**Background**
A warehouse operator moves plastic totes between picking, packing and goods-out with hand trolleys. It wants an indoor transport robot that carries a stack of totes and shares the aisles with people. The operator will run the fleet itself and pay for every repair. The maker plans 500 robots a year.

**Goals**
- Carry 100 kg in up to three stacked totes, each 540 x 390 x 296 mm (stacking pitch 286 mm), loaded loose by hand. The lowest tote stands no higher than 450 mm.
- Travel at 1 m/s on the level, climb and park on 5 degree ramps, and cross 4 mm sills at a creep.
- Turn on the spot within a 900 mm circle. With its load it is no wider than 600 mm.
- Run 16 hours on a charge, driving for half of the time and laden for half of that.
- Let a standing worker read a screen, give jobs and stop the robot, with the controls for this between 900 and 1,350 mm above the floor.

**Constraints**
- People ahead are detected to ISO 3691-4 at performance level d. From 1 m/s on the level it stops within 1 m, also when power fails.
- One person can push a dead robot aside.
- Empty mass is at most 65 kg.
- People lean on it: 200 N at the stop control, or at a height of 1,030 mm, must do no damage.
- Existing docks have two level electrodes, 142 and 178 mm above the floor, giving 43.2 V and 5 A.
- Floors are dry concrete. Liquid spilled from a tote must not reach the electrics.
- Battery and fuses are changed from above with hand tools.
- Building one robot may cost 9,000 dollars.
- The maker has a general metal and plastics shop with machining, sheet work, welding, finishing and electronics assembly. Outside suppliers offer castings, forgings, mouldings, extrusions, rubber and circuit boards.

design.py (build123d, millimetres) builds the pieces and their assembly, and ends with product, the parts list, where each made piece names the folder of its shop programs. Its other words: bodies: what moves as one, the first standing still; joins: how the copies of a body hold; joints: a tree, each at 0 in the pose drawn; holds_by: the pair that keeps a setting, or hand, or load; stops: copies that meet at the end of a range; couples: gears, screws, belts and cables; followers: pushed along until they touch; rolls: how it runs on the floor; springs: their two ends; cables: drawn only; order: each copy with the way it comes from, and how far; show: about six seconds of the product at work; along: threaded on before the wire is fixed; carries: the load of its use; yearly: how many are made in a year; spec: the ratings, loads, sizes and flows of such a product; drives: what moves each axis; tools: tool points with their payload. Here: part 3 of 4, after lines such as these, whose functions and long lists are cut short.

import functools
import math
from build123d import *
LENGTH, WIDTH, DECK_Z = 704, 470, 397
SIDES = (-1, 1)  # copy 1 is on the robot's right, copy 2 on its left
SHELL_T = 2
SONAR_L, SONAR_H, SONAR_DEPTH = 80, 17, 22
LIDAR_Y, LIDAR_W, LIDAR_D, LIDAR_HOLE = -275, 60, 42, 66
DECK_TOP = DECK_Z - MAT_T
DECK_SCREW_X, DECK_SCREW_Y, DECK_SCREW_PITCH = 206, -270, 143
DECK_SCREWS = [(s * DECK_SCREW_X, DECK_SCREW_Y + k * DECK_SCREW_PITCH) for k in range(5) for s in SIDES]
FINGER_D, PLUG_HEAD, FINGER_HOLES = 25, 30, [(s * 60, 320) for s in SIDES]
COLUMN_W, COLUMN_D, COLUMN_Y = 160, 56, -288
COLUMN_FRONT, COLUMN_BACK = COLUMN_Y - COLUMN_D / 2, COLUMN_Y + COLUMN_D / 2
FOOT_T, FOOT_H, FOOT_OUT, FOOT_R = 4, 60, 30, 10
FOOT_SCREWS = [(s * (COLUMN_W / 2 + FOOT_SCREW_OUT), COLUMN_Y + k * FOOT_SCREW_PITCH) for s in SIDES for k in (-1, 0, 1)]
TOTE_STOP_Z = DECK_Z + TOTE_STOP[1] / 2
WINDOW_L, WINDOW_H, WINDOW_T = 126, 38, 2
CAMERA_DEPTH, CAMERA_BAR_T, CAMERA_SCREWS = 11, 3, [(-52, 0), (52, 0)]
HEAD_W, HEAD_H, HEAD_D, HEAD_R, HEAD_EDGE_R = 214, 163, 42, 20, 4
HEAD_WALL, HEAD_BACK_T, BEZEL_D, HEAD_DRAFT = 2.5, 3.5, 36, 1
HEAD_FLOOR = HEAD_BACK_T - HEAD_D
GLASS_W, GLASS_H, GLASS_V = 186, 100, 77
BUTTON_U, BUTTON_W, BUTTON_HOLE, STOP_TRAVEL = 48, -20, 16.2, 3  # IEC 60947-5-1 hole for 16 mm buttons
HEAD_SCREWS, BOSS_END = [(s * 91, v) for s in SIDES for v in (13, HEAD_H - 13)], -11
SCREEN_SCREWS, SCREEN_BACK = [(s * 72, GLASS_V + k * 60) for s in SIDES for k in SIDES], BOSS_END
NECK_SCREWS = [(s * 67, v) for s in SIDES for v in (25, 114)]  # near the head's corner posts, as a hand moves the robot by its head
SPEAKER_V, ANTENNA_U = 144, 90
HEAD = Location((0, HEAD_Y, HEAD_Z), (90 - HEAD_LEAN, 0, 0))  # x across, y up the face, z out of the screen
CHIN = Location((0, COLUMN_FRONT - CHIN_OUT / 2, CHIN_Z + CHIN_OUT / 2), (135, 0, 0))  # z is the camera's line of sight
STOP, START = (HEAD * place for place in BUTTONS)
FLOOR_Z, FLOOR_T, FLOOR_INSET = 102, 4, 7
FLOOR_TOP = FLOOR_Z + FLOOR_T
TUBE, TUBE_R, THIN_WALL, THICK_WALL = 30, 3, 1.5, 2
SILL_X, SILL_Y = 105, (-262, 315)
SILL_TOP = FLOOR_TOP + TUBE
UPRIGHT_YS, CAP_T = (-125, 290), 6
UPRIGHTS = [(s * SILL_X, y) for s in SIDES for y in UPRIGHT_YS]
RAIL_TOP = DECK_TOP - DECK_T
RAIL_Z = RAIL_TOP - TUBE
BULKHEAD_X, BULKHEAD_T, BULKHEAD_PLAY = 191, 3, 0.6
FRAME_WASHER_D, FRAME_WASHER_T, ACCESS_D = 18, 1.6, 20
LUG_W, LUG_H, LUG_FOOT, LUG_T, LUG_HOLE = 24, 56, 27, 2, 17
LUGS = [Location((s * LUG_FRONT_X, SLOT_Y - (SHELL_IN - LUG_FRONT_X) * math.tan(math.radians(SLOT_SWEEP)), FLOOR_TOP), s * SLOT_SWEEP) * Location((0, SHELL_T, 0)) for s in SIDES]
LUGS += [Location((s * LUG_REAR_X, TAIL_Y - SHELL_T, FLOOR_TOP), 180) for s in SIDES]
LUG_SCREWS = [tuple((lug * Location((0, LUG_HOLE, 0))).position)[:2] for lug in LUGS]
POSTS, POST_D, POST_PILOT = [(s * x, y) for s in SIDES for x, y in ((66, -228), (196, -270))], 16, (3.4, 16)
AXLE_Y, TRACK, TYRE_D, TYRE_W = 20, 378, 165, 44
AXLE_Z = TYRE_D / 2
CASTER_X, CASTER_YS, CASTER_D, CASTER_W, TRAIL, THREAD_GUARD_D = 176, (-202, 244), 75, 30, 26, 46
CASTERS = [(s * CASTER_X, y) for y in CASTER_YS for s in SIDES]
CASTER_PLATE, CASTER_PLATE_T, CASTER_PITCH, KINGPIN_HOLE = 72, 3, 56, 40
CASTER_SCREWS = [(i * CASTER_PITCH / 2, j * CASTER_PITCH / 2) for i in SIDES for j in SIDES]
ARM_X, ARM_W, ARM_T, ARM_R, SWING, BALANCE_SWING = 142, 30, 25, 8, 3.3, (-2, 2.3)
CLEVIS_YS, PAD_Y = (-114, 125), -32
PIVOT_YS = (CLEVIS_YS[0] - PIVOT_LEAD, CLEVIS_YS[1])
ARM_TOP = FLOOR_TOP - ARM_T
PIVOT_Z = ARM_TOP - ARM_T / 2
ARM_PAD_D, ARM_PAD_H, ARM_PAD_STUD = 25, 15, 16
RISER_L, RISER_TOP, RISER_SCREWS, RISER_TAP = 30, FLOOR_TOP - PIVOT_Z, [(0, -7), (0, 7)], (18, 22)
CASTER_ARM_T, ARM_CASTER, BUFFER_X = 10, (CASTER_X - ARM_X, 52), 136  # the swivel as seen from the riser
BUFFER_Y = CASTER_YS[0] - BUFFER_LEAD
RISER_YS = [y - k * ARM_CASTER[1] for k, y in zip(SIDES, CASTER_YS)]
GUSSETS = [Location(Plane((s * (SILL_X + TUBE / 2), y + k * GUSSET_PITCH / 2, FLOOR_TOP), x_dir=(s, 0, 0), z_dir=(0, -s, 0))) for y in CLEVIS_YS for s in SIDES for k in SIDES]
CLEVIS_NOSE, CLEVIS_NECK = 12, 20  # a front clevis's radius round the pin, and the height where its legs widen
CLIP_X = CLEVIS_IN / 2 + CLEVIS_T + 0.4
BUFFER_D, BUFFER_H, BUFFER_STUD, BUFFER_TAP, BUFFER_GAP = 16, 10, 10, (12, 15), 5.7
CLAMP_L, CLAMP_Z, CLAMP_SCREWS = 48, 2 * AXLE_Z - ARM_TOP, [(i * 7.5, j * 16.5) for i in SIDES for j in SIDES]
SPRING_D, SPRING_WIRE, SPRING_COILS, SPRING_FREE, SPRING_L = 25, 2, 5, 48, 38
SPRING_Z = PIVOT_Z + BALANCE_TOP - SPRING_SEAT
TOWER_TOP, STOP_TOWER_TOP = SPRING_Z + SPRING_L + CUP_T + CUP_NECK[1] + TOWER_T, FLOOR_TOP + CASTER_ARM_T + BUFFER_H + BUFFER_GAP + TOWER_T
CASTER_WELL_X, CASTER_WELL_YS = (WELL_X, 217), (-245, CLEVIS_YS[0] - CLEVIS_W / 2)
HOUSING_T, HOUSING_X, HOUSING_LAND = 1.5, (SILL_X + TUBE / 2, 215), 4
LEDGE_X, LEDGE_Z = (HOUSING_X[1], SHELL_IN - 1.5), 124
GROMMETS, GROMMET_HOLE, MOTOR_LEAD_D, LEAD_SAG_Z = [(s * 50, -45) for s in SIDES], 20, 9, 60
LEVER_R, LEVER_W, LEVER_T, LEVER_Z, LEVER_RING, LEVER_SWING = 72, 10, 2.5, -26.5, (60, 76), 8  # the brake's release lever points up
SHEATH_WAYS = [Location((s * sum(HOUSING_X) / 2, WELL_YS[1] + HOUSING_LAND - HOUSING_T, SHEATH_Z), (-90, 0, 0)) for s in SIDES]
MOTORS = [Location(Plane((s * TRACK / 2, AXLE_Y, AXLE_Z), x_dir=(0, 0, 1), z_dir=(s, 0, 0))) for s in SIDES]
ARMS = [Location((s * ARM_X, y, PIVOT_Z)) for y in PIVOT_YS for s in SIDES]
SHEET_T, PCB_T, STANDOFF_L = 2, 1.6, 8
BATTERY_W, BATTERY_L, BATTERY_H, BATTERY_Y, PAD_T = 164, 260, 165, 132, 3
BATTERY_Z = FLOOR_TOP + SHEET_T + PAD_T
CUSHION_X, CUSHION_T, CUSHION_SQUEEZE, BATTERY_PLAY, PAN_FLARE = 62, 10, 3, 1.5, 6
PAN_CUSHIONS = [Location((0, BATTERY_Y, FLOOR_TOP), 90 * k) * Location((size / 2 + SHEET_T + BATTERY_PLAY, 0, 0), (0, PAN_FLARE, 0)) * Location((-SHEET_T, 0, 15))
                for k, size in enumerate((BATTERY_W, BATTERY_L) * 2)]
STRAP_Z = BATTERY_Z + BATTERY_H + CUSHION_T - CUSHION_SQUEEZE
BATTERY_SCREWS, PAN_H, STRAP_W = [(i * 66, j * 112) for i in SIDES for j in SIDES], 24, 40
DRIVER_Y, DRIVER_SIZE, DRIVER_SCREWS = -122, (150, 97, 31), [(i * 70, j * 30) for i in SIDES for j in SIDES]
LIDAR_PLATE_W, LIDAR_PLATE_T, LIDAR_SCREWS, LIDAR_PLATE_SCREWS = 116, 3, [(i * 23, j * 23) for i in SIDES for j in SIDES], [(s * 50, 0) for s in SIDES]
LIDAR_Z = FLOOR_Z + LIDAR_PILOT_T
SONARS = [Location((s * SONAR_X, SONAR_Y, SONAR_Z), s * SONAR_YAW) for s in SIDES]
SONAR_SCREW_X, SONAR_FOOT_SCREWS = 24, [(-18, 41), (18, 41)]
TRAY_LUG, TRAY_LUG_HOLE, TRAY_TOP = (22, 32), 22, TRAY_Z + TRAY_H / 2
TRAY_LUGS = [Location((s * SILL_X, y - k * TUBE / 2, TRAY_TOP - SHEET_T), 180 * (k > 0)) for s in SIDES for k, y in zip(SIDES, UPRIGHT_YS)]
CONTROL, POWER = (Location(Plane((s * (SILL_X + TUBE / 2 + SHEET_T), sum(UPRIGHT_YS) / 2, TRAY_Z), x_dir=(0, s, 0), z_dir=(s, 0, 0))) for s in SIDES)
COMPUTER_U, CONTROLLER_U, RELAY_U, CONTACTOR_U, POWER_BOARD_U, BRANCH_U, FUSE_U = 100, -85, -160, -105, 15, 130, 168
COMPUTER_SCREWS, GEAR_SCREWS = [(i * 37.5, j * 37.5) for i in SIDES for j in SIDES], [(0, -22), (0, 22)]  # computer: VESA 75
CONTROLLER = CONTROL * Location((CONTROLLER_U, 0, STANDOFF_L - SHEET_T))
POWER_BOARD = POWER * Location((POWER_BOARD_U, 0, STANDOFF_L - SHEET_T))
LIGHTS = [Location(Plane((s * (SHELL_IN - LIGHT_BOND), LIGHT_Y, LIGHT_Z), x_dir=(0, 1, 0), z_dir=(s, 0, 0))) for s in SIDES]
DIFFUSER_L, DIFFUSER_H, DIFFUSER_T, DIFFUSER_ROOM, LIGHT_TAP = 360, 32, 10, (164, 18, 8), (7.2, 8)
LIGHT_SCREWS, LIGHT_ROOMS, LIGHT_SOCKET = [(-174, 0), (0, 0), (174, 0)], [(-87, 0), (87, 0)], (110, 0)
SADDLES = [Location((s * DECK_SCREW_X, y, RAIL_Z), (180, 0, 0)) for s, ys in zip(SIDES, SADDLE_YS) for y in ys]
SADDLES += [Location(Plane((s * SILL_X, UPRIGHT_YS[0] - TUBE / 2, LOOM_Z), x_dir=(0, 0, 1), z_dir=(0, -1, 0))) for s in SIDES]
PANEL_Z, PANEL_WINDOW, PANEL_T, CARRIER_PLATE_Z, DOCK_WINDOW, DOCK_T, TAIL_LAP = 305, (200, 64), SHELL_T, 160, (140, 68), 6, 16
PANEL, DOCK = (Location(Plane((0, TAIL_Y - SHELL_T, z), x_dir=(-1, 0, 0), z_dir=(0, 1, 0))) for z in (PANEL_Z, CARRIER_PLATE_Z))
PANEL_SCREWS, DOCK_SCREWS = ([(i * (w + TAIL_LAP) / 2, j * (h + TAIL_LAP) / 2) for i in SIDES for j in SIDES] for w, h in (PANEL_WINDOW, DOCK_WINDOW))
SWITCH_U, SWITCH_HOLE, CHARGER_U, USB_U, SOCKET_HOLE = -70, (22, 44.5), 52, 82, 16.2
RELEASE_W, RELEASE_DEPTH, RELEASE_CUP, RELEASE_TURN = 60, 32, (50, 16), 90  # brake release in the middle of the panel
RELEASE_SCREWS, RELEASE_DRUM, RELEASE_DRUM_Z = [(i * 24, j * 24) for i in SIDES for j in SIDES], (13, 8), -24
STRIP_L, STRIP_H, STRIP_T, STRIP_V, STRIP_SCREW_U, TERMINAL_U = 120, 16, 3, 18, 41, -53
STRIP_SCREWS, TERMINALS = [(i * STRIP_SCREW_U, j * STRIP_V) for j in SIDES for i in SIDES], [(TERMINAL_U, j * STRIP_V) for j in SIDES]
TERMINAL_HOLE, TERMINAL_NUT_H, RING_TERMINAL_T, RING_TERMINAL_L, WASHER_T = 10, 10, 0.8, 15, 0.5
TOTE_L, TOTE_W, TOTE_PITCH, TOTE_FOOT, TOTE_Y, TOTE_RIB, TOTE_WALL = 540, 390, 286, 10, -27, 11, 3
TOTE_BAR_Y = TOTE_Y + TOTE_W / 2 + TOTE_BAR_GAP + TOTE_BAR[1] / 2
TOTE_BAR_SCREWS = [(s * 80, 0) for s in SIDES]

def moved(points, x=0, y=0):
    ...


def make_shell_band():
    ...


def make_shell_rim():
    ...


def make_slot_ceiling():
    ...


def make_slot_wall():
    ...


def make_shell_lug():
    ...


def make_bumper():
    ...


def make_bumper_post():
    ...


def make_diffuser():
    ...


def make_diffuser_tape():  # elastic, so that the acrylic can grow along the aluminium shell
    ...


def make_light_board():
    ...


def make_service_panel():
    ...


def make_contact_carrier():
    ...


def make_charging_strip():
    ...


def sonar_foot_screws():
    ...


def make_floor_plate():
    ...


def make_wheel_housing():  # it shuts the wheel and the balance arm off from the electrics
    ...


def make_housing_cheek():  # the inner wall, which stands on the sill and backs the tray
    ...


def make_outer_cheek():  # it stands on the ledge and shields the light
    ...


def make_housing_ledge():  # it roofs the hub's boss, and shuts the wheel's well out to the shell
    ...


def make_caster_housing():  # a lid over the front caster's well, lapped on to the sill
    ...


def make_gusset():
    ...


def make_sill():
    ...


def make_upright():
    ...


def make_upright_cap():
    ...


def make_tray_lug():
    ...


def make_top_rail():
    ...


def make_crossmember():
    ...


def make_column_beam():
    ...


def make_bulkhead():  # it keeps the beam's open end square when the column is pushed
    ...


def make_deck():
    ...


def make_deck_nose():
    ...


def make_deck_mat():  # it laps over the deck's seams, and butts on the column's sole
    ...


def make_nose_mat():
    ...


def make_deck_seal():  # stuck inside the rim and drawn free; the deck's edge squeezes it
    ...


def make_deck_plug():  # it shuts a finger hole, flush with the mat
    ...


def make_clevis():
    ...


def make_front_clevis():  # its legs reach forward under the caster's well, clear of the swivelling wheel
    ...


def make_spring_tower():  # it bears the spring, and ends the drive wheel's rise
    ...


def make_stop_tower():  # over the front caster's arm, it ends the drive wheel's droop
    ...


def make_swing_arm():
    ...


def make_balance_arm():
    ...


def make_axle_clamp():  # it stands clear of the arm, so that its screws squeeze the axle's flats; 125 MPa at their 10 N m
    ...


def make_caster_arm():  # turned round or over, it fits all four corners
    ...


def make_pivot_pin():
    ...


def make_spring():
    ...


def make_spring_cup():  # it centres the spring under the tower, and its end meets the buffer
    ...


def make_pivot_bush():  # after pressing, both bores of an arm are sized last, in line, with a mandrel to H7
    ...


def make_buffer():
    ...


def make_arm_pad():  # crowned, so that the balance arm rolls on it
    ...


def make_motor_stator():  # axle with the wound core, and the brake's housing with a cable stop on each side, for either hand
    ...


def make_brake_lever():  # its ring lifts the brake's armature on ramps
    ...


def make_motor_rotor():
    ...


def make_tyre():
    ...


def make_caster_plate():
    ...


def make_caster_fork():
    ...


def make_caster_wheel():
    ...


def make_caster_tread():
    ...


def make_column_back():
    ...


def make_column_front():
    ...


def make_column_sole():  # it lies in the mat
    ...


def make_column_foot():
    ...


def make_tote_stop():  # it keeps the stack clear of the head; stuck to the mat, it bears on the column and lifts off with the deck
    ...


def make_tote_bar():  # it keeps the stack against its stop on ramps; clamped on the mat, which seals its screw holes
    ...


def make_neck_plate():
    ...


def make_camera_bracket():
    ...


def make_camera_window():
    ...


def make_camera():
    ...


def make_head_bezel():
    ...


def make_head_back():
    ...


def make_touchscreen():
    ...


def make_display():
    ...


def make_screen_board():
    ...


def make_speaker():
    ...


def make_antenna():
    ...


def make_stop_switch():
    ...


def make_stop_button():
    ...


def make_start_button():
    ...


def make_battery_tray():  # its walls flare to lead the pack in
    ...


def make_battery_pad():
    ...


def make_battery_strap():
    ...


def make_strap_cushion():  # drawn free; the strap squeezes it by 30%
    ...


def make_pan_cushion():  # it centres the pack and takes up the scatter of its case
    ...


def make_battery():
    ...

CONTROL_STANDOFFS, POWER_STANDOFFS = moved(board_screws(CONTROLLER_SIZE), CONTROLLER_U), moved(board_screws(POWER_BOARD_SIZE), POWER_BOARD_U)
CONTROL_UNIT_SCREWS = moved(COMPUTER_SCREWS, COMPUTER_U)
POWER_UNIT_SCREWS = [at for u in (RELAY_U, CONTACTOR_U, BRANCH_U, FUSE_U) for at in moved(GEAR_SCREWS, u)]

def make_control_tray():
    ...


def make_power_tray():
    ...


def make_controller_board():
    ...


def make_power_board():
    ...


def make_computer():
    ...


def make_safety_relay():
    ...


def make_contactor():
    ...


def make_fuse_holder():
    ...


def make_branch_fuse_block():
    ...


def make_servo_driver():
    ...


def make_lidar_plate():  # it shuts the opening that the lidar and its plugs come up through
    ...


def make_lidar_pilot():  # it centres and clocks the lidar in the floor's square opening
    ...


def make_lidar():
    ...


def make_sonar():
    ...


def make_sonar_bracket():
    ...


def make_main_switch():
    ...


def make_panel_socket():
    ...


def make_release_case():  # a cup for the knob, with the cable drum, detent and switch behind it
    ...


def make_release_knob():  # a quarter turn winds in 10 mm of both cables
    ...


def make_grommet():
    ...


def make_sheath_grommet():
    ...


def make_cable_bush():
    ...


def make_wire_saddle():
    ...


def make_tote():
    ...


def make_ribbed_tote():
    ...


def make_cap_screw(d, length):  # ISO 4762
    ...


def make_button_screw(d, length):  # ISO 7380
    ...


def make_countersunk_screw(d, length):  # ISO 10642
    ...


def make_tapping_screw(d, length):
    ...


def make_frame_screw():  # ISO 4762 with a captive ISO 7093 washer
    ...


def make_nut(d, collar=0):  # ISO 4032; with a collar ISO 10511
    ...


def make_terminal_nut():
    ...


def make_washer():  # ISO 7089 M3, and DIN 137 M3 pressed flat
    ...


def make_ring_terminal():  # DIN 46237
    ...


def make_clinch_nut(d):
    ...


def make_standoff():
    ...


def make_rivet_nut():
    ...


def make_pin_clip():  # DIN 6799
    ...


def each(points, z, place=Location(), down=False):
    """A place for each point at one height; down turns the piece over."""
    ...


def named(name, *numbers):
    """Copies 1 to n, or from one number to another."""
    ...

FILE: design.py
if __name__ == "__main__":
    sill, upright, cap, clevis, rail, crossmember = make_sill(), make_upright(), make_upright_cap(), make_clevis(), make_top_rail(), make_crossmember()
    caster_plate, fork, caster_wheel, tread = make_caster_plate(), make_caster_fork(), make_caster_wheel(), make_caster_tread()
    arm, clamp, pin, clip, bush, spring, cup = make_swing_arm(), make_axle_clamp(), make_pivot_pin(), make_pin_clip(), make_pivot_bush(), make_spring(), make_spring_cup()
    balance_arm, caster_arm, buffer, rivet_nut, standoff = make_balance_arm(), make_caster_arm(), make_buffer(), make_rivet_nut(), make_standoff()
    stator, rotor, tyre, housing, cheek, tray_lug = make_motor_stator(), make_motor_rotor(), make_tyre(), make_wheel_housing(), make_housing_cheek(), make_tray_lug()
    lug, post, diffuser, light_board, strip, sonar, sonar_bracket = make_shell_lug(), make_bumper_post(), make_diffuser(), make_light_board(), make_charging_strip(), make_sonar(), make_sonar_bracket()
    foot, antenna, plain_tote = make_column_foot(), make_antenna(), make_tote()
    springs, risers = [(s * ARM_X, PAD_Y) for s in SIDES], [(s * ARM_X, y) for y in RISER_YS for s in SIDES]
    caster_axles = [Location((x, y + TRAIL, CASTER_D / 2), (0, 90, 0)) for x, y in CASTERS]
    trays = ((CONTROL, CONTROL_STANDOFFS, CONTROL_UNIT_SCREWS), (POWER, POWER_STANDOFFS, POWER_UNIT_SCREWS))
    assembly = Compound(children=[
        Location() * make_floor_plate(),  # Floor plate-1
        *[Location((s * SILL_X, 0, FLOOR_TOP + TUBE / 2)) * sill for s in SIDES],  # Sill
        *[p * make_gusset() for p in GUSSETS],  # Gusset
        *[Location((x, y, SILL_TOP), 180 * (x < 0)) * upright for x, y in UPRIGHTS],  # Upright
        *[p * cap for p in each(UPRIGHTS, RAIL_Z - CAP_T)],  # Upright cap
        *[p * make_front_clevis() for p in ARMS[:2]],  # Front clevis
        *[p * clevis for p in ARMS[2:]],  # Clevis
        *[Location((x, y, TOWER_TOP), 180 * (x < 0)) * make_spring_tower() for x, y in springs],  # Spring tower
        *[Location((s * ARM_X, BUFFER_Y, STOP_TOWER_TOP), 180 * (s < 0)) * make_stop_tower() for s in SIDES],  # Stop tower
        *[Location((0, sum(CASTER_WELL_YS) / 2, 0), 180 * (s < 0)) * make_caster_housing() for s in SIDES],  # Caster housing
        *[Location((s * sum(HOUSING_X) / 2, 0, 0)) * housing for s in SIDES],  # Wheel housing
        *[Location((s * (HOUSING_X[0] - HOUSING_T / 2), 0, 0)) * cheek for s in SIDES],  # Housing cheek
        *[Location((s * (HOUSING_X[1] + HOUSING_T / 2), 0, 0)) * make_outer_cheek() for s in SIDES],  # Outer cheek
        *[Location((s * sum(LEDGE_X) / 2, 0, 0)) * make_housing_ledge() for s in SIDES],  # Housing ledge
        *[p * make_sheath_grommet() for p in SHEATH_WAYS],  # Sheath grommet
        *[p * tray_lug for p in TRAY_LUGS],  # Tray lug
        *[p * rivet_nut for p in each([(s * SILL_X, BATTERY_Y) for s in SIDES], SILL_TOP)],  # Sill rivet nut
        *[p * make_grommet() for p in each(GROMMETS, FLOOR_Z)],  # Grommet
        *[p * caster_plate for p in each(CASTERS, 0)],  # Caster plate
        *[p * fork for p in each(CASTERS, 0)],  # Caster fork
        *[p * caster_wheel for p in caster_axles],  # Caster wheel
        *[p * tread for p in caster_axles],  # Caster tread
        *[p * make_button_screw(6, 12) for c in each(CASTERS, 0) for p in each(CASTER_SCREWS, FLOOR_TOP - CASTER_PLATE_T, c, True)],  # Caster screw
        *[p * arm for p in ARMS[:2]],  # Swing arm
        *[p * balance_arm for p in ARMS[2:]],  # Balance arm
        *[p * make_arm_pad() for p in each(springs, ARM_TOP)],  # Arm pad
        *[p * Location((s * ARM_W / 2, 0, 0), (0, s * 90, 0)) * bush for p in ARMS for s in SIDES],  # Pivot bush
        *[p * Location((0, 0, 0), (0, 90, 0)) * pin for p in ARMS],  # Pivot pin
        *[p * Location(Plane((s * CLIP_X, 0, 0), x_dir=(0, 0, 1), z_dir=(s, 0, 0))) * clip for p in ARMS for s in SIDES],  # Pin clip
        *[Location((s * ARM_X, AXLE_Y, CLAMP_Z)) * clamp for s in SIDES],  # Axle clamp
        *[p * make_cap_screw(6, 40) for s in SIDES for p in each(moved(CLAMP_SCREWS, s * ARM_X, AXLE_Y), ARM_TOP - ARM_T, down=True)],  # Clamp screw
        *[p * spring for p in each(springs, SPRING_Z)],  # Spring
        *[p * cup for p in each(springs, SPRING_Z + SPRING_L)],  # Spring cup
        *[Location((x, y, FLOOR_TOP + CASTER_ARM_T / 2), (180 * (y < 0), 180 * (x < 0), 0)) * caster_arm for x, y in risers],  # Caster arm
        *[p * make_cap_screw(8, 25) for at in risers for p in each(moved(RISER_SCREWS, *at), FLOOR_TOP + CASTER_ARM_T)],  # Riser screw
        *[p * buffer for p in each(springs, SPRING_Z) + each([(s * BUFFER_X, BUFFER_Y) for s in SIDES], FLOOR_TOP + CASTER_ARM_T)],  # Buffer
        *[m * stator for m in MOTORS],  # Motor stator
        *[m * make_brake_lever() for m in MOTORS],  # Brake lever
        *[m * rotor for m in MOTORS],  # Motor rotor
        *[m * tyre for m in MOTORS],  # Tyre
        Location((0, BATTERY_Y, FLOOR_TOP)) * make_battery_tray(),  # Battery tray-1
        *[p * make_button_screw(4, 6) for p in each(moved(BATTERY_SCREWS, y=BATTERY_Y), FLOOR_TOP + SHEET_T)],  # Battery tray screw
        Location((0, BATTERY_Y, FLOOR_TOP + SHEET_T)) * make_battery_pad(),  # Battery pad-1
        *[p * make_pan_cushion() for p in PAN_CUSHIONS],  # Pan cushion
        Location((0, BATTERY_Y, BATTERY_Z)) * make_battery(),  # Battery-1
        Location((0, BATTERY_Y, SILL_TOP)) * make_battery_strap(),  # Battery strap-1
        *[Location((s * CUSHION_X, BATTERY_Y, STRAP_Z)) * make_strap_cushion() for s in SIDES],  # Strap cushion
        *[Location((s * SILL_X, BATTERY_Y, SILL_TOP + SHEET_T)) * make_button_screw(5, 12) for s in SIDES],  # Strap screw
        Location((0, DRIVER_Y, FLOOR_TOP)) * make_servo_driver(),  # Servo driver-1
        *[p * make_button_screw(4, 8) for p in each(moved(DRIVER_SCREWS, y=DRIVER_Y), FLOOR_TOP + 3)],  # Driver screw
        Location((0, LIDAR_Y, FLOOR_Z)) * make_lidar_plate(),  # Lidar plate-1
        Location((0, LIDAR_Y, FLOOR_Z)) * make_lidar_pilot(),  # Lidar pilot-1
        *[p * make_button_screw(4, 8) for p in each(moved(LIDAR_PLATE_SCREWS, y=LIDAR_Y), FLOOR_Z - LIDAR_PLATE_T, down=True)],  # Lidar plate screw
        Location((0, LIDAR_Y, LIDAR_Z)) * make_lidar(),  # Lidar-1
        *[p * make_button_screw(3, 20) for p in each(moved(LIDAR_SCREWS, y=LIDAR_Y), FLOOR_Z - LIDAR_PLATE_T, down=True)],  # Lidar screw
        *[p * sonar_bracket for p in SONARS],  # Sonar bracket
        *[p * sonar for p in SONARS],  # Sonar
        *[p * Location((s * SONAR_SCREW_X, SONAR_DEPTH + SHEET_T, 0), (-90, 0, 0)) * make_button_screw(3, 8) for p in SONARS for s in SIDES],  # Sonar screw
        *[p * make_button_screw(4, 6) for p in each(sonar_foot_screws(), FLOOR_TOP + SHEET_T)],  # Sonar bracket screw
        CONTROL * make_control_tray(),  # Control tray-1
        POWER * make_power_tray(),  # Power tray-1
        *[p * standoff for tray, at, _ in trays for p in each(at, -SHEET_T, tray)],  # Standoff
        CONTROLLER * make_controller_board(),  # Controller board-1
        POWER_BOARD * make_power_board(),  # Power board-1
        *[p * make_button_screw(3, 8) for tray, at, _ in trays for p in each(at, STANDOFF_L - SHEET_T + PCB_T, tray)],  # Board screw
        CONTROL * Location((COMPUTER_U, 0, 0)) * make_computer(),  # Computer-1
        POWER * Location((RELAY_U, 0, 0)) * make_safety_relay(),  # Safety relay-1
        POWER * Location((CONTACTOR_U, 0, 0)) * make_contactor(),  # Contactor-1
        POWER * Location((BRANCH_U, 0, 0)) * make_branch_fuse_block(),  # Branch fuse block-1
        POWER * Location((FUSE_U, 0, 0)) * make_fuse_holder(),  # Fuse holder-1
        *[p * make_button_screw(4, 8) for tray, _, at in trays for p in each(at, -SHEET_T, tray, True)],  # Unit screw
        *[p * Location((0, TRAY_LUG_HOLE, SHEET_T)) * make_button_screw(5, 12) for p in TRAY_LUGS],  # Tray screw
        Location() * make_bumper(),  # Bumper-1
        *[p * post for p in each(POSTS, FLOOR_TOP)],  # Bumper post
        *[p * make_tapping_screw(4.2, 16) for p in each(POSTS, FLOOR_Z, down=True)],  # Bumper screw
        Location() * make_shell_band(),  # Shell band-1
        Location() * make_shell_rim(),  # Shell rim-1
        Location() * make_slot_ceiling(),  # Slot ceiling-1
        Location() * make_slot_wall(),  # Slot wall-1
        *[p * lug for p in LUGS],  # Shell lug
        *[p * make_clinch_nut(4) for p in each(LUG_SCREWS, FLOOR_TOP + LUG_T)],  # Lug nut
        *[p * make_button_screw(4, 10) for p in each(LUG_SCREWS, FLOOR_Z, down=True)],  # Shell screw
        *[p * diffuser for p in LIGHTS],  # Diffuser
        *[p * make_diffuser_tape() for p in LIGHTS],  # Diffuser tape
        *[p * Location((0, 0, -DIFFUSER_T - PCB_T)) * light_board for p in LIGHTS],  # Light board
        *[p * make_button_screw(3, 8) for light in LIGHTS for p in each(LIGHT_SCREWS, -DIFFUSER_T - PCB_T, light, True)],  # Light screw
        PANEL * make_service_panel(),  # Service panel-1
        *[p * make_clinch_nut(3) for p in each(PANEL_SCREWS, -PANEL_T, PANEL, True)],  # Panel nut
        *[p * make_button_screw(3, 6) for p in each(PANEL_SCREWS, SHELL_T, PANEL)],  # Panel screw
        PANEL * Location((SWITCH_U, 0, 0)) * make_main_switch(),  # Main switch-1
        PANEL * Location((CHARGER_U, 0, 0)) * make_panel_socket(),  # Charging socket-1
        PANEL * Location((USB_U, 0, 0)) * make_panel_socket(),  # Service socket-1
        *[p * make_nut(16) for p in each([(CHARGER_U, 0), (USB_U, 0)], -PANEL_T, PANEL, True)],  # Socket nut
        PANEL * make_release_case(),  # Release case-1
        PANEL * make_release_knob(),  # Release knob-1
        *[p * make_button_screw(3, 8) for p in each(RELEASE_SCREWS, 0, PANEL)],  # Release screw
        DOCK * make_contact_carrier(),  # Contact carrier-1
        *[DOCK * Location((0, s * STRIP_V, 0)) * strip for s in SIDES],  # Charging strip
        *[p * make_countersunk_screw(3, 16) for p in each(STRIP_SCREWS, STRIP_T, DOCK)],  # Strip screw
        *[p * make_washer() for p in each(STRIP_SCREWS, -DOCK_T, DOCK, True)],  # Strip washer
        *[p * make_nut(3, 1.6) for p in each(STRIP_SCREWS, -DOCK_T - WASHER_T, DOCK, True)],  # Strip nut
        *[p * make_countersunk_screw(3, 20) for p in each(TERMINALS, STRIP_T, DOCK)],  # Terminal screw
        *[p * make_terminal_nut() for p in each(TERMINALS, 0, DOCK, True)],  # Terminal nut
        *[p * make_ring_terminal() for p in each(TERMINALS, -TERMINAL_NUT_H, DOCK, True)],  # Ring terminal
        *[p * make_washer() for p in each(TERMINALS, -TERMINAL_NUT_H - RING_TERMINAL_T, DOCK, True)],  # Terminal washer
        *[p * make_nut(3, 1.6) for p in each(TERMINALS, -TERMINAL_NUT_H - RING_TERMINAL_T - WASHER_T, DOCK, True)],  # Terminal locknut
        *[p * make_button_screw(3, 12) for p in each(DOCK_SCREWS, SHELL_T, DOCK)],  # Carrier screw
        *[p * make_nut(3, 1.6) for p in each(DOCK_SCREWS, -DOCK_T, DOCK, True)],  # Carrier nut

        *[Location((s * DECK_SCREW_X, 0, RAIL_Z + TUBE / 2)) * rail for s in SIDES],  # Top rail
        *[Location((0, y, RAIL_Z + TUBE / 2)) * crossmember for y in UPRIGHT_YS],  # Crossmember
        Location((0, COLUMN_Y, RAIL_Z + TUBE / 2)) * make_column_beam(),  # Column beam-1
        *[Location((s * BULKHEAD_X, COLUMN_Y + BULKHEAD_PLAY / 2, RAIL_Z + (TUBE - BULKHEAD_PLAY) / 2), (0, 90, 0)) * make_bulkhead() for s in SIDES],  # Bulkhead
        *[p * rivet_nut for p in each(DECK_SCREWS + FOOT_SCREWS, RAIL_TOP)],  # Deck rivet nut
        *[p * make_frame_screw() for p in each(UPRIGHTS, RAIL_Z + THIN_WALL + FRAME_WASHER_T)],  # Frame screw
        Location() * make_deck(),  # Deck-1
        *[p * make_button_screw(5, 12) for p in each(DECK_SCREWS, DECK_TOP)],  # Deck screw
        Location() * make_deck_mat(),  # Deck mat-1
        Location() * make_deck_seal(),  # Deck seal-1
        *[p * make_deck_plug() for p in each(FINGER_HOLES, DECK_TOP)],  # Deck plug
        Location() * make_deck_nose(),  # Deck nose-1
        Location() * make_nose_mat(),  # Nose mat-1
        *[Location((0, COLUMN_Y, z), (turn, 0, 0)) * make_cable_bush() for z, turn in ((RAIL_TOP, 0), (RAIL_Z, 180))],  # Cable bush
        *[p * make_wire_saddle() for p in SADDLES],  # Wire saddle
        Location((0, COLUMN_Y, DECK_TOP)) * make_column_sole(),  # Column sole-1
        Location() * make_column_back(),  # Column back-1
        Location() * make_column_front(),  # Column front-1
        *[Location((s * COLUMN_W / 2, COLUMN_Y, DECK_Z), 180 * (s < 0)) * foot for s in SIDES],  # Column foot
        *[p * make_button_screw(5, 20) for p in each(FOOT_SCREWS, DECK_Z + FOOT_T)],  # Column screw
        Location((0, COLUMN_BACK, TOTE_STOP_Z), (-90, 0, 0)) * make_tote_stop(),  # Tote stop-1
        Location((0, TOTE_BAR_Y, DECK_Z)) * make_tote_bar(),  # Tote bar-1
        *[p * make_button_screw(5, 20) for p in each(moved(TOTE_BAR_SCREWS, y=TOTE_BAR_Y), RAIL_TOP, down=True)],  # Tote bar screw
        HEAD * Location((0, 0, -HEAD_D)) * make_neck_plate(),  # Neck plate-1
        CHIN * Location((0, 0, -WINDOW_T - CAMERA_DEPTH)) * make_camera_bracket(),  # Camera bracket-1
        CHIN * Location((0, 0, -WINDOW_T)) * make_camera(),  # Depth camera-1
        CHIN * make_camera_window(),  # Camera window-1
        *[p * make_button_screw(3, 16) for p in each(CAMERA_SCREWS, 0, CHIN)],  # Camera screw
        HEAD * make_head_back(),  # Head back-1
        *[p * make_button_screw(4, 8) for p in each(NECK_SCREWS, HEAD_FLOOR, HEAD)],  # Neck screw
        HEAD * Location((0, SPEAKER_V, HEAD_FLOOR)) * make_speaker(),  # Speaker-1
        *[HEAD * Location((s * ANTENNA_U, GLASS_V, HEAD_FLOOR)) * antenna for s in SIDES],  # Antenna
        HEAD * make_head_bezel(),  # Head bezel-1
        HEAD * make_touchscreen(),  # Touchscreen-1
        HEAD * make_display(),  # Display-1
        HEAD * make_screen_board(),  # Screen board-1
        *[p * make_tapping_screw(2.9, 9.5) for p in each(SCREEN_SCREWS, SCREEN_BACK - 1, HEAD, True)],  # Screen screw
        *[p * make_tapping_screw(2.9, 9.5) for p in each(HEAD_SCREWS, BOSS_END - 2, HEAD, True)],  # Head screw
        STOP * make_stop_switch(),  # Stop switch-1
        STOP * make_stop_button(),  # Stop button-1
        START * make_start_button(),  # Start button-1
        *[p * Location((0, 0, -HEAD_WALL), (180, 0, 0)) * make_nut(16) for p in (STOP, START)],  # Button nut
        *[Location((0, TOTE_Y, DECK_Z + k * TOTE_PITCH)) * plain_tote for k in (0, 2)],  # Tote
        Location((0, TOTE_Y, DECK_Z + TOTE_PITCH)) * make_ribbed_tote(),  # Ribbed tote-1
    ])


# ================================================================ product
WHITE, BLACK, ZINC, BARE = "#f4f5f7 paint", "#1c1d20 paint", "zinc steel", "aluminium"
STEEL, SHEET, ALLOY = "mild steel S235", "aluminium 5052-H32", "aluminium 6061-T6"
MADE = {
    **dict.fromkeys(("Floor plate", "Stop tower", "Sill", "Gusset", "Upright", "Upright cap", "Clevis", "Spring tower", "Top rail", "Crossmember", "Column beam", "Bulkhead", "Tray lug"), (STEEL, BLACK)),
    **dict.fromkeys(("Wheel housing", "Housing cheek", "Outer cheek", "Housing ledge", "Caster housing"), ("steel DC01", BLACK)), **dict.fromkeys(("Deck", "Deck nose"), (SHEET, BLACK)),
    **dict.fromkeys(("Shell band", "Slot ceiling", "Slot wall", "Shell lug"), (SHEET, WHITE)),
    **dict.fromkeys(("Column sole", "Column foot", "Neck plate", "Camera bracket"), (STEEL, WHITE)),
    **dict.fromkeys(("Column back", "Column front"), ("steel DC01", WHITE)),
    **dict.fromkeys(("Bumper", "Bumper post", "Head bezel", "Head back"), ("ABS", "#f4f5f7 plastic")),
    **dict.fromkeys(("Battery tray", "Battery strap", "Control tray", "Power tray", "Sonar bracket", "Lidar plate", "Lidar pilot"), (SHEET, BARE)),
    **dict.fromkeys(("Axle clamp", "Spring cup"), (ALLOY, BARE)), **dict.fromkeys(("Swing arm", "Balance arm", "Caster arm", "Tote bar"), (ALLOY, "black anodised aluminium")),
    **dict.fromkeys(("Controller board", "Power board", "Light board"), ("FR4", "green plastic")),
    "Shell rim": ("aluminium 6063-T6", WHITE), "Pivot pin": ("steel C45", "blackened steel"),
    "Spring": ("spring steel", "blackened steel"), **dict.fromkeys(("Deck mat", "Nose mat"), ("rubber NBR", "#34333b rubber")), "Battery pad": ("rubber EPDM", "black rubber"),
    "Diffuser": ("acrylic", "#c8f0ff plastic"), "Camera window": ("acrylic", "#0d0e10 plastic"), "Service panel": (SHEET, BLACK),
    "Contact carrier": ("acetal (POM)", "black plastic"), "Charging strip": ("copper", "nickel"), "Front clevis": (STEEL, BLACK),
}
STANDARD = {
    "ISO7380 M3x8": ("Sonar screw", "Board screw", "Light screw", "Release screw"), "ISO7380 M3x6": ("Panel screw",), "ISO7380 M3x12": ("Carrier screw",), "ISO7380 M3x20": ("Lidar screw",),
    "ISO7380 M4x6": ("Battery tray screw", "Sonar bracket screw"), "ISO7380 M4x8": ("Driver screw", "Unit screw", "Neck screw", "Lidar plate screw"), "ISO7380 M4x10": ("Shell screw",),
    "ISO7380 M5x12": ("Strap screw", "Tray screw"), "ISO7380 M5x20": ("Tote bar screw",), "ISO7380 M6x12": ("Caster screw",), "ISO4762 M6x40": ("Clamp screw",), "ISO4762 M8x25": ("Riser screw",),
    "ISO10642 M3x16": ("Strip screw",), "ISO7089 M3": ("Strip washer",), "DIN137 M3": ("Terminal washer",), "ISO10511 M3": ("Strip nut", "Carrier nut", "Terminal locknut"),
    "TAPPING 4.2x16": ("Bumper screw",), "TAPPING 2.9x9.5": ("Head screw", "Screen screw"),
    "CLINCH M4": ("Lug nut",), "CLINCH M3": ("Panel nut",), "STANDOFF M3x8": ("Standoff",), "DIN6799 9": ("Pin clip",),
}


def bought(name, finish, material, grams, **more):
    return {"bought": name, "finish": finish, "material": material, "grams": grams, **more}


def thread(d, start, end, male=False):
    return {"male": male, "d": d, "pitch": {3: 0.5, 4: 0.7, 5: 0.8, 6: 1, 8: 1.25, 16: 1}[d], "from": list(start), "to": list(end)}


def threads_under(d, points):
    return [thread(d, (x, y, 0), (x, y, 8)) for x, y in points]


TOTE_GRAMS = 2200
PANEL_THREAD = [thread(16, (0, 0, 0), (0, 0, -20), True)]
CASTER = "swivel plate caster 75 x 30, double ball race, 80 kg"
MOTOR = "hub servo motor 6.5 inch with tyre, 36 V 300 W, 8 N m, 16 peak, IP65, with Hall sensors, encoder, thermistor and spring-applied brake 10 N m, coil 24 V 24 W, held at 8 V, with cable release lever"
RELEASE = "flush quarter-turn actuator for two Bowden cables, 10 mm pull, with detent and limit switch"
SCREEN = "touchscreen, picture 166 x 86, with Android board, 12 V 8 W"
STOP_UNIT = "emergency stop button 16 mm, latching, two closed contacts 24 V 3 A"
BOUGHT = {
    "Caster plate": bought(CASTER, "blackened steel", "steel", 170), "Caster fork": bought(CASTER, "blackened steel", "steel", 190),
    "Caster wheel": bought(CASTER, "#c9cdcd plastic", "PA6", 70), "Caster tread": bought(CASTER, "#2b2d30 plastic", "polyurethane", 45),
    "Motor stator": bought(MOTOR, "blackened steel", "steel", 2400), "Motor rotor": bought(MOTOR, BLACK, "aluminium", 1400), "Tyre": bought(MOTOR, "black rubber", "rubber", 380),
    "Brake lever": bought(MOTOR, ZINC, "steel", 40),
    "Release case": bought(RELEASE, "black plastic", "PA6", 90, threads=[thread(3, (u, v, -PANEL_T), (u, v, -PANEL_T - 8)) for u, v in RELEASE_SCREWS]), "Release knob": bought(RELEASE, "yellow plastic", "PA6", 12),
    "Arm pad": bought("crowned polyurethane buffer 25 x 15, 90 Shore A, 2 kN, with M6 stud", "#c98a2b plastic", "polyurethane", 16, threads=[thread(6, (0, 0, 0), (0, 0, -ARM_PAD_STUD), True)]),
    "Deck seal": bought("self-adhesive EPDM lip seal strip for gaps of 1.5 to 3.5, 2.2 m", "black rubber", "rubber EPDM", 22), "Deck plug": bought("blind grommet 25 x 4", "#34333b rubber", "rubber", 4),
    "Sheath grommet": bought("grommet 5 x 10", "black rubber", "rubber", 0.5),
    "Terminal screw": {"bought": "ISO10642 M3x20", "finish": "stainless steel"},
    "Terminal nut": bought("brass hexagon spacer nut M3 x 10, nickel plated", "nickel", "brass", 1.6, threads=[thread(3, (0, 0, 0), (0, 0, TERMINAL_NUT_H))]),
    "Tote stop": bought("self-adhesive rubber buffer block 70 x 30 x 35", "black rubber", "rubber", 82),
    "Frame screw": bought("socket cap screw M6 x 12 with captive washer 18", ZINC, "steel", 8, threads=[thread(6, (0, 0, -FRAME_WASHER_T), (0, 0, -12), True)]),
    "Strap cushion": bought("self-adhesive EPDM foam pad 30 x 40 x 10", "black rubber", "foam", 2),
    "Pan cushion": bought("self-adhesive EPDM foam strip 100 x 10 x 3", "black rubber", "foam", 0.5),
    "Diffuser tape": bought("double-sided acrylic foam tape 0.5, die-cut to a frame 360 x 32", "white plastic", "foam", 1.2),
    "Wire saddle": bought("self-adhesive wire saddle 20 x 29", "white plastic", "PA6", 2),
    "Ring terminal": bought("crimp ring terminal DIN 46237 M3, 1.5 mm2", "nickel", "copper", 0.7),
    "Pivot bush": bought("flanged sintered bronze bush 12 x 14 x 15", "bronze", "sintered bronze", 7),
    "Buffer": bought("rubber buffer 16 x 10 with M5 stud", "black rubber", "rubber", 6, threads=[thread(5, (0, 0, 0), (0, 0, -BUFFER_STUD), True)]),
    "Grommet": bought("split strain-relief grommet 9 x 20", "black rubber", "rubber", 2), "Cable bush": bought("snap-in cable bushing 30", "black plastic", "PA6", 6),
    **{name: bought("blind rivet nut M5, small countersunk head", ZINC, "steel", 1.5, threads=[thread(5, (0, 0, 0), (0, 0, -10))]) for name in ("Sill rivet nut", "Deck rivet nut")},
    **{name: bought("panel nut M16 x 1", "nickel", "brass", 3, threads=[thread(16, (0, 0, 0), (0, 0, 3))]) for name in ("Socket nut", "Button nut")},
    "Camera screw": {"bought": "ISO7380 M3x16", "finish": "blackened steel"}, "Deck screw": {"bought": "ISO7380 M5x12", "finish": ZINC}, "Column screw": {"bought": "ISO7380 M5x20", "finish": ZINC},
    "Battery": bought("LiFePO4 battery pack 38.4 V 25 Ah 40 A with BMS protection, thermistor and CAN gauge", "#27508f plastic", "ABS", 9000),
    "Servo driver": bought("two-channel servo driver 24-48 V, 2 x 15 A, 30 A peak, isolated logic supply 24 V 5 W, CAN, safe torque off, two brake outputs that drop with it, both encoders looped through", BLACK, "aluminium", 420),
    "Computer": bought("fanless navigation computer 12 V 15 W", "grey paint", "aluminium", 750, threads=threads_under(4, COMPUTER_SCREWS)),
    "Safety relay": bought("configurable safety relay 24 V, PL e, with two-channel inputs for contacts and for an OSSD pair, off delay and feedback loop", "yellow plastic", "PA6", 200, threads=threads_under(4, GEAR_SCREWS)),
    "Contactor": bought("DC contactor 48 V 50 A, coil 12 V with suppressor, mirror contact", "black plastic", "PA6", 190, threads=threads_under(4, GEAR_SCREWS)),
    "Fuse holder": bought("fuse holder with 30 A 58 V fuse", "black plastic", "PA6", 50, threads=threads_under(4, GEAR_SCREWS)),
    "Branch fuse block": bought("two-way blade fuse holder with 4 A and 7.5 A 58 V fuses", "black plastic", "PA6", 45, threads=threads_under(4, GEAR_SCREWS)),
    "Lidar": bought("safety laser scanner, IEC 61496 type 3, PL d, 270 degrees, protective field 3 m, 80 ms, OSSD pair, two encoder inputs, lidar data to 25 m by Ethernet, 24 V 6 W",
                    "#111214 plastic", "PC", 500, threads=threads_under(3, LIDAR_SCREWS)),
    "Sonar": bought("ultrasonic sensor pair 40 kHz, 5 V", "#17181c plastic", "ABS", 30,
                    threads=[thread(3, (s * SONAR_SCREW_X, SONAR_DEPTH, 0), (s * SONAR_SCREW_X, SONAR_DEPTH - 8, 0)) for s in SIDES]),
    "Depth camera": bought("USB depth camera 79 x 63 degrees, 5 V 2 W", "black plastic", "aluminium", 55),
    "Touchscreen": bought(SCREEN, "#15151a plastic", "glass", 230), "Display": bought(SCREEN, "#7f8cc8 plastic", "glass", 60), "Screen board": bought(SCREEN, "green plastic", "FR4", 70),
    "Speaker": bought("speaker 28 mm, 8 ohm 2 W", "black plastic", "ABS", 10), "Antenna": bought("self-adhesive Wi-Fi antenna 2.4 and 5 GHz", "black plastic", "FR4", 2),
    "Stop switch": bought(STOP_UNIT, "black plastic", "PA6", 14, threads=PANEL_THREAD), "Stop button": bought(STOP_UNIT, "#c0202e plastic", "PA6", 6),
    "Start button": bought("start and reset push button 16 mm, 24 V 3 A", "stainless steel", "stainless steel", 18, threads=PANEL_THREAD),
    "Main switch": bought("snap-in rocker breaker switch 50 V DC 30 A, cut-out 22 x 44.5", "black plastic", "PA6", 33),
    "Charging socket": bought("keyed charging socket 16 mm, 60 V 7 A", "nickel", "zinc", 12, threads=PANEL_THREAD), "Service socket": bought("keyed USB service socket 16 mm", "nickel", "zinc", 12, threads=PANEL_THREAD),
    **{name: bought("stacking tote 540 x 390 x 296", "#3457c9 plastic", "PP", TOTE_GRAMS, prop=True) for name in ("Tote", "Ribbed tote")},
}

UP, DOWN, AHEAD, BEHIND = (0, 0, 1), (0, 0, -1), (0, -1, 0), (0, 1, 0)
FACING, CROWN, SIGHT = Plane(HEAD).z_dir, Plane(STOP).z_dir, Plane(CHIN).z_dir


def put(copies, source=None, travel=40):
    step = {"put": [copies] if isinstance(copies, str) else copies}
    return step if source is None else {**step, "from": list(source), "travel": travel}


def group(name, *steps):
    return {"group": name, "steps": list(steps)}


def share(name, k, count):
    """The copies that belong to unit k, if each unit has that many."""
    return named(name, count * (k - 1) + 1, count * k)


def caster(k):
    return [f"Caster {part}-{k}" for part in ("plate", "fork", "wheel", "tread")]


def arm_steps(arm, k, s, *fittings):
    """The arm of corner k is built aside, and hung from below on its pin. A front one is raised ahead of its clevis's nose, and drawn back over it."""
    hang = put(f"@arm {k}", DOWN, 130) if k > 2 else {"put": [f"@arm {k}"], "path": [[0, 0, -18], [0, -CLEVIS_NOSE, -CLEVIS_NOSE], [0, 0, -100]]}
    return [
        group(f"arm {k}", put(arm), put(f"Pivot bush-{2 * k - 1}", (-1, 0, 0)), put(f"Pivot bush-{2 * k}", (1, 0, 0)), put(f"Caster arm-{k}", UP), put(share("Riser screw", k, 2), UP), *fittings),
        hang, put(f"Pivot pin-{k}", (s, 0, 0), 100), put(share("Pin clip", k, 2), DOWN),
    ]


def drive_steps(k, s):
    return [
        *arm_steps(f"Balance arm-{k}", k + 2, s, put(f"Buffer-{k}", UP), put(f"Spring-{k}", UP), put(f"Spring cup-{k}", UP)),
        *arm_steps(f"Swing arm-{k}", k, s, put([f"Buffer-{k + 2}", f"Arm pad-{k}"], UP), put([f"{name}-{k}" for name in ("Motor stator", "Brake lever", "Motor rotor", "Tyre")], UP, 100),
                   put(f"Axle clamp-{k}", UP), put(share("Clamp screw", k, 4), DOWN, 50)),
    ]


def on_arm(k):
    """What the arm of each corner carries."""
    return [f"Caster arm-{k}", f"Caster plate-{k}", *share("Pivot bush", k, 2), *share("Riser screw", k, 2), *share("Caster screw", k, 4)]


HANDS = [(1, -1, "right"), (2, 1, "left")]
CORNERS = list(enumerate(("front right", "front left", "rear right", "rear left"), 1))
CLEVISES = named("Front clevis", 2) + named("Clevis", 2)
# Machine screws that go into metal and have no locknut are set with medium threadlocker, except beside ABS and acrylic, where they carry a nylon patch.
ORDER = [
    put("Floor plate-1"), put(named("Sill", 2), UP), put(named("Gusset", 8), UP), put(CLEVISES, DOWN), put(named("Spring tower", 2), UP), put(named("Stop tower", 2), UP),
    put(named("Upright", 4), UP), put(named("Upright cap", 4), UP), put(named("Caster housing", 2), UP, 260),
    *[step for k, s, _ in HANDS for step in (
        group(f"housing {k}", put(f"Wheel housing-{k}"), put(f"Housing cheek-{k}", (-s, 0, 0)), put(f"Outer cheek-{k}", (s, 0, 0)), put(f"Housing ledge-{k}", (s, 0, 0))), put(f"@housing {k}", UP, 260))],
    put(named("Tray lug", 4), UP), put(named("Sill rivet nut", 2), UP), put(named("Grommet", 2), UP), put(named("Sheath grommet", 2), BEHIND),
    # Each release cable is hooked to its brake before the arm is hung, and into the actuator once the shell is on.
    *[step for k, s, _ in HANDS for step in drive_steps(k, s)],
    *[put(caster(k), DOWN) for k, _ in CORNERS], put(named("Caster screw", 16), DOWN, 110),
    put("Servo driver-1", UP, 260), put(named("Driver screw", 4), UP),
    *[step for k, _, _ in HANDS for step in (
        group(f"sonar {k}", put(f"Sonar bracket-{k}"), put(f"Sonar-{k}", -Plane(SONARS[k - 1]).y_dir), put(share("Sonar screw", k, 2), Plane(SONARS[k - 1]).y_dir)), put(f"@sonar {k}", UP))],
    put(named("Sonar bracket screw", 4), UP),
    group("pan", put("Battery tray-1"), *[put(f"Pan cushion-{k}", -Plane(place).x_dir) for k, place in enumerate(PAN_CUSHIONS, 1)]),
    put("@pan", UP, 260), put(named("Battery tray screw", 4), UP), put("Battery pad-1", UP, 260),
    group("service panel", put("Service panel-1"), put(named("Panel nut", 4), AHEAD), put("Main switch-1", BEHIND), put(["Charging socket-1", "Service socket-1"], BEHIND), put(named("Socket nut", 2), AHEAD),
          put(["Release case-1", "Release knob-1"], AHEAD), put(named("Release screw", 4), BEHIND)),
    *[group(f"strip {k}", put(f"Charging strip-{k}"), put(f"Terminal screw-{k}", BEHIND), put(f"Terminal nut-{k}", AHEAD)) for k in (1, 2)],
    group("contacts", put("Contact carrier-1"), put("@strip 1", BEHIND), put("@strip 2", BEHIND), put(named("Strip screw", 4), BEHIND), put(named("Strip washer", 4), AHEAD), put(named("Strip nut", 4), AHEAD),
          put(named("Ring terminal", 2), AHEAD), put(named("Terminal washer", 2), AHEAD), put(named("Terminal locknut", 2), AHEAD)),
    *[group(f"light {k}", put(f"Diffuser-{k}"), put(f"Light board-{k}", (-s, 0, 0)), put(share("Light screw", k, 3), (-s, 0, 0)), put(f"Diffuser tape-{k}", (s, 0, 0))) for k, s, _ in HANDS],
    *[group(f"lug {k}", put(f"Shell lug-{k}"), put(f"Lug nut-{k}", UP)) for k, _ in CORNERS],
    group("shell", put("Shell band-1"), put("Slot ceiling-1", UP, 200), put("Slot wall-1", DOWN, 120), *[put(f"@lug {k}", DOWN, 70) for k, _ in CORNERS], put("Shell rim-1", UP),
          *[put(f"@light {k}", (-s, 0, 0)) for k, s, _ in HANDS], put("@service panel", AHEAD), put(named("Panel screw", 4), BEHIND),
          put("@contacts", AHEAD), put(named("Carrier screw", 4), BEHIND), put(named("Carrier nut", 4), AHEAD)),
    put("@shell", UP, 300), put(named("Shell screw", 4), DOWN, 20), put(named("Wire saddle", 7, 8), UP, 80),
    group("bumper", put("Bumper-1"), put(named("Bumper post", 4), DOWN, 60)), put("@bumper", AHEAD, 290), put(named("Bumper screw", 4), DOWN, 20),
    # The lidar is plugged in under the robot, and goes up through floor and bumper on its plate.
    group("lidar", put("Lidar plate-1"), put("Lidar pilot-1", UP), put("Lidar-1", UP), put(named("Lidar screw", 4), DOWN)), put("@lidar", DOWN, 110), put(named("Lidar plate screw", 2), DOWN),
    group("top frame", put("Column beam-1"), *[put(f"Bulkhead-{k}", (s, 0, 0), 50) for k, s, _ in HANDS], put(named("Top rail", 2), BEHIND), put(named("Crossmember", 2), UP), put(named("Deck rivet nut", 16), UP),
          put("Cable bush-1", UP), put("Cable bush-2", DOWN), put(named("Wire saddle", 6), DOWN)),
    put("@top frame", UP, 60), put(named("Frame screw", 4), UP, 50),
    put("Deck seal-1", UP), put("Deck nose-1", UP), put("Nose mat-1", UP),
    group("bezel", put("Head bezel-1"), put(["Stop switch-1", "Stop button-1"], CROWN), put("Start button-1", CROWN), {"put": named("Button nut", 2), "path": [list(-CROWN * 29), list(-FACING * 40)]},
          put(["Touchscreen-1", "Display-1", "Screen board-1"], -FACING, 50), put(named("Screen screw", 4), -FACING)),
    group("column", put("Column back-1"), put("Camera bracket-1", SIGHT, 60), put("Neck plate-1", FACING), put("Column front-1", AHEAD, 60), put("Column sole-1", DOWN),
          *[put(f"Column foot-{k}", (s, 0, 0)) for k, s, _ in HANDS], put("Depth camera-1", SIGHT), put("Camera window-1", SIGHT), put(named("Camera screw", 2), SIGHT),
          put("Head back-1", FACING, 60), put(named("Neck screw", 4), FACING), put(["Speaker-1", *named("Antenna", 2)], FACING), put("@bezel", FACING, 60), put(named("Head screw", 4), -FACING)),
    put("@column", UP), put(named("Column screw", 6), UP),
    # Fuses and plugs are reached by lifting the deck; the trays and the battery lift out through the top frame.
    *[step for (k, s, _), tray, board, units, screws in zip(HANDS, ("Control tray-1", "Power tray-1"), ("Controller board-1", "Power board-1"),
                                                             (["Computer-1"], ["Safety relay-1", "Contactor-1", "Branch fuse block-1", "Fuse holder-1"]), (named("Unit screw", 4), named("Unit screw", 5, 12))) for step in (
        group(f"tray {k}", put(tray), put(share("Standoff", k, 5), (-s, 0, 0)), put(board, (s, 0, 0)), put(share("Board screw", k, 5), (s, 0, 0)), put(units, (s, 0, 0)), put(screws, (-s, 0, 0))),
        put(f"@tray {k}", UP, 220), put(share("Tray screw", k, 2), UP, 80))],
    group("strap", put("Battery strap-1"), put(named("Strap cushion", 2), DOWN)), put("Battery-1", UP, 300), put("@strap", UP, 270), put(named("Strap screw", 2), UP, 280),
    group("deck", put("Deck-1"), put("Deck mat-1", UP), put("Tote stop-1", UP), put("Tote bar-1", UP), put(named("Tote bar screw", 2), DOWN)), {"put": ["@deck"], "path": [[0, 0, 15], [0, 100, 0]]}, put(named("Deck screw", 10), UP), put(named("Deck plug", 2), UP),
    put("Tote-1", UP), put("Ribbed tote-1", UP), put("Tote-2", UP),
]


def joined(how, *pairs):
    """Joins between two copies, between one and each of a list, or between two lists in step."""
    lists = [[side if isinstance(side, list) else [side] for side in pair] for pair in pairs]
    return [[a[k * len(a) // n], b[k * len(b) // n], how] for a, b in lists for n in [max(len(a), len(b))] for k in range(n)]


JOINS = [
    # MIG stitch welds in the frames; TIG seams in shell and column, ground flush
    # The top rails are welded all round to the column beam, filling the grooves at its corners, so that their flanges carry the column; the beads are left out
    *joined("weld", ("Floor plate-1", named("Sill", 2) + CLEVISES + named("Wheel housing", 2) + named("Caster housing", 2) + named("Gusset", 8)),
            *[(named("Sill", 2), named(name, 2)) for name in ("Spring tower", "Stop tower", "Wheel housing", "Caster housing")], (named("Sill", 2), named("Upright", 4)), (named("Sill", 2) * 2, named("Gusset", 8)),
            *[(named("Wheel housing", 2), named(name, 2)) for name in ("Housing cheek", "Outer cheek")], (named("Outer cheek", 2), named("Housing ledge", 2)), (named("Upright", 4), named("Tray lug", 4)),
            (named("Upright", 4), named("Upright cap", 4)), ("Column beam-1", named("Top rail", 2) + named("Bulkhead", 2)), ("Crossmember-1", named("Top rail", 2)), ("Crossmember-2", named("Top rail", 2)),
            ("Shell band-1", ["Shell rim-1", "Slot ceiling-1", "Slot wall-1", *named("Shell lug", 3, 4)]), ("Slot wall-1", ["Slot ceiling-1", *named("Shell lug", 2)]),
            ("Column back-1", ["Column front-1", "Column sole-1", "Neck plate-1", "Camera bracket-1", *named("Column foot", 2)]), ("Column front-1", "Column sole-1")),
    # The rivet nuts are set with a pulling tool; the bulge behind the wall is left out
    *joined("crimp", (named("Sill", 2), named("Sill rivet nut", 2)),
            ("Column beam-1", named("Deck rivet nut", 2) + named("Deck rivet nut", 11, 16)), (named("Top rail", 2) * 4, named("Deck rivet nut", 3, 10))),
    *joined("press", (named("Swing arm", 2) + named("Balance arm", 2), named("Pivot bush", 8)),
            (["Control tray-1", "Power tray-1"], named("Standoff", 10)), (named("Shell lug", 4), named("Lug nut", 4)), ("Service panel-1", named("Panel nut", 4))),
    *joined("glue", ("Bumper-1", named("Bumper post", 4)), ("Shell rim-1", "Deck seal-1"), ("Deck-1", "Deck mat-1"), ("Deck nose-1", "Nose mat-1"), ("Battery tray-1", ["Battery pad-1", *named("Pan cushion", 4)]),
            ("Battery strap-1", named("Strap cushion", 2)), (named("Top rail", 2), named("Wire saddle", 6)), (["Upright-1", "Upright-3"], named("Wire saddle", 7, 8)),
            ("Shell band-1", named("Diffuser tape", 2)), (named("Diffuser tape", 2), named("Diffuser", 2)), ("Deck mat-1", "Tote stop-1"), ("Head back-1", ["Speaker-1", *named("Antenna", 2)])),
    *joined("glue", ("Touchscreen-1", ["Display-1", "Screen board-1"]), (named("Caster tread", 4), named("Caster wheel", 4)), (named("Tyre", 2), named("Motor rotor", 2))),
    *joined("snap", ("Service panel-1", "Main switch-1"), ("Column beam-1", named("Cable bush", 2))),
    *joined("rests", ("Tote-1", "Deck mat-1"), ("Ribbed tote-1", "Tote-1"), ("Tote-2", "Ribbed tote-1")),
]

PAYLOAD_KG, HAND_N = 100, 200
product = {
    "name": "Warehouse tote transport robot",
    "yearly": 500,
    "pieces": {**{name: {"folder": name.lower().replace(" ", "_"), "material": material, "finish": finish} for name, (material, finish) in MADE.items()},
               **{name: {"bought": size} for size, names in STANDARD.items() for name in names}, **BOUGHT},
    "bodies": {
        "frame": ["Floor plate-1"],
        **{f"{hand} arm": [f"{name}-{k}" for name in ("Swing arm", "Axle clamp", "Motor stator", "Arm pad")] + [f"Buffer-{k + 2}", *share("Clamp screw", k, 4), *on_arm(k)] for k, _, hand in HANDS},
        **{f"{hand} balance arm": [f"Balance arm-{k}", f"Buffer-{k}", *on_arm(k + 2)] for k, _, hand in HANDS},
        **{f"{hand} brake lever": [f"Brake lever-{k}"] for k, _, hand in HANDS},
        **{f"{hand} wheel": [f"Motor rotor-{k}", f"Tyre-{k}"] for k, _, hand in HANDS},
        **{f"{corner} fork": [f"Caster fork-{k}"] for k, corner in CORNERS},
        **{f"{corner} caster": [f"Caster wheel-{k}", f"Caster tread-{k}"] for k, corner in CORNERS},
        "stop button": ["Stop button-1"],
        "release knob": ["Release knob-1"],
    },
    "joins": JOINS,
    "joints": [
        *[{"name": f"{hand} suspension", "type": "hinge", "on": "frame", "moves": f"{hand} arm", "at": [s * ARM_X, PIVOT_YS[0], PIVOT_Z], "axis": [1, 0, 0], "range": [-SWING, SWING]} for _, s, hand in HANDS],
        *[{"name": f"{hand} balance", "type": "hinge", "on": "frame", "moves": f"{hand} balance arm", "at": [s * ARM_X, PIVOT_YS[1], PIVOT_Z], "axis": [-1, 0, 0], "range": list(BALANCE_SWING)} for _, s, hand in HANDS],
        *[{"name": f"{hand} brake lever", "type": "hinge", "on": f"{hand} arm", "moves": f"{hand} brake lever", "at": [s * (TRACK / 2 + LEVER_Z), AXLE_Y, AXLE_Z], "axis": [-1, 0, 0], "range": [0, LEVER_SWING]} for _, s, hand in HANDS],
        {"name": "brake release", "type": "hinge", "on": "frame", "moves": "release knob", "at": list(PANEL.position), "axis": list(BEHIND), "range": [0, RELEASE_TURN], "holds_by": ["Release case-1", "Release knob-1"]},
        *[{"name": f"{hand} wheel", "type": "hinge", "on": f"{hand} arm", "moves": f"{hand} wheel", "at": [s * TRACK / 2, AXLE_Y, AXLE_Z], "axis": [1, 0, 0]} for _, s, hand in HANDS],
        *[{"name": f"{corner} swivel", "type": "hinge", "on": body, "moves": f"{corner} fork", "at": [x, y, FLOOR_Z], "axis": [0, 0, 1]}
          for (_, corner), (x, y), body in zip(CORNERS, CASTERS, ("right arm", "left arm", "right balance arm", "left balance arm"))],
        *[{"name": f"{corner} caster", "type": "hinge", "on": f"{corner} fork", "moves": f"{corner} caster", "at": [x, y + TRAIL, CASTER_D / 2], "axis": [1, 0, 0]} for (_, corner), (x, y) in zip(CORNERS, CASTERS)],
        {"name": "stop button", "type": "slide", "on": "frame", "moves": "stop button", "at": list(STOP.position), "axis": list(CROWN), "range": [-STOP_TRAVEL, 0], "holds_by": ["Stop switch-1", "Stop button-1"]},
    ],
    "stops": [*[{"joint": f"{hand} suspension", "at": SWING, "between": [f"Buffer-{k}", f"Spring cup-{k}"]} for k, _, hand in HANDS],
              *[{"joint": f"{hand} suspension", "at": -SWING, "between": [f"Buffer-{k + 2}", f"Stop tower-{k}"]} for k, _, hand in HANDS],
              *[{"joint": "brake release", "at": at, "between": ["Release knob-1", "Release case-1"]} for at in (0, RELEASE_TURN)],
              *[{"joint": "stop button", "at": at, "between": ["Stop button-1", "Stop switch-1"]} for at in (-STOP_TRAVEL, 0)]],
    "followers": [{"joint": f"{hand} balance", "between": [f"Balance arm-{k}", f"Arm pad-{k}"], "toward": -1} for k, _, hand in HANDS],
    # The knob at the tail lifts both brakes without power, with about 0.7 N m, so that the robot can be pushed away.
    "couples": [{"follows": f"{hand} brake lever", "drive": "brake release", "ratio": LEVER_SWING / RELEASE_TURN, "cable": True} for k, _, hand in HANDS],

    # The body stands on its four pivots, whatever the floor does. Front casters, tyres and rear casters carry 210, 245 and 115 N empty, and 745, 535 and 335 N laden.
    # Each spring gives 27 N, and keeps the two arms together. They follow a floor that lies 12 mm above or below the casters' line; the foot of a 5 degree ramp takes 10.
    "springs": [{"copy": f"Spring-{k}", "from": ["frame", [s * ARM_X, PAD_Y, SPRING_Z + SPRING_L]], "to": [f"{hand} balance arm", [s * ARM_X, PAD_Y, SPRING_Z]]} for k, s, hand in HANDS],
    # The brakes come on without power. At a friction of 0.6 the tyres pass 233 of their 240 N, and stop the laden robot from 1 m/s in 0.35 m on the level, with all wheels down.
    # On a slope the controller keeps it to 0.5 m/s.
    "drives": [{"joint": f"{hand} wheel", "by": [f"Motor stator-{k}", f"Motor rotor-{k}"], "rated": 8, "peak": 16, "speed": 700, "brake": True} for k, _, hand in HANDS],  # 700 degrees a second is 1 m/s
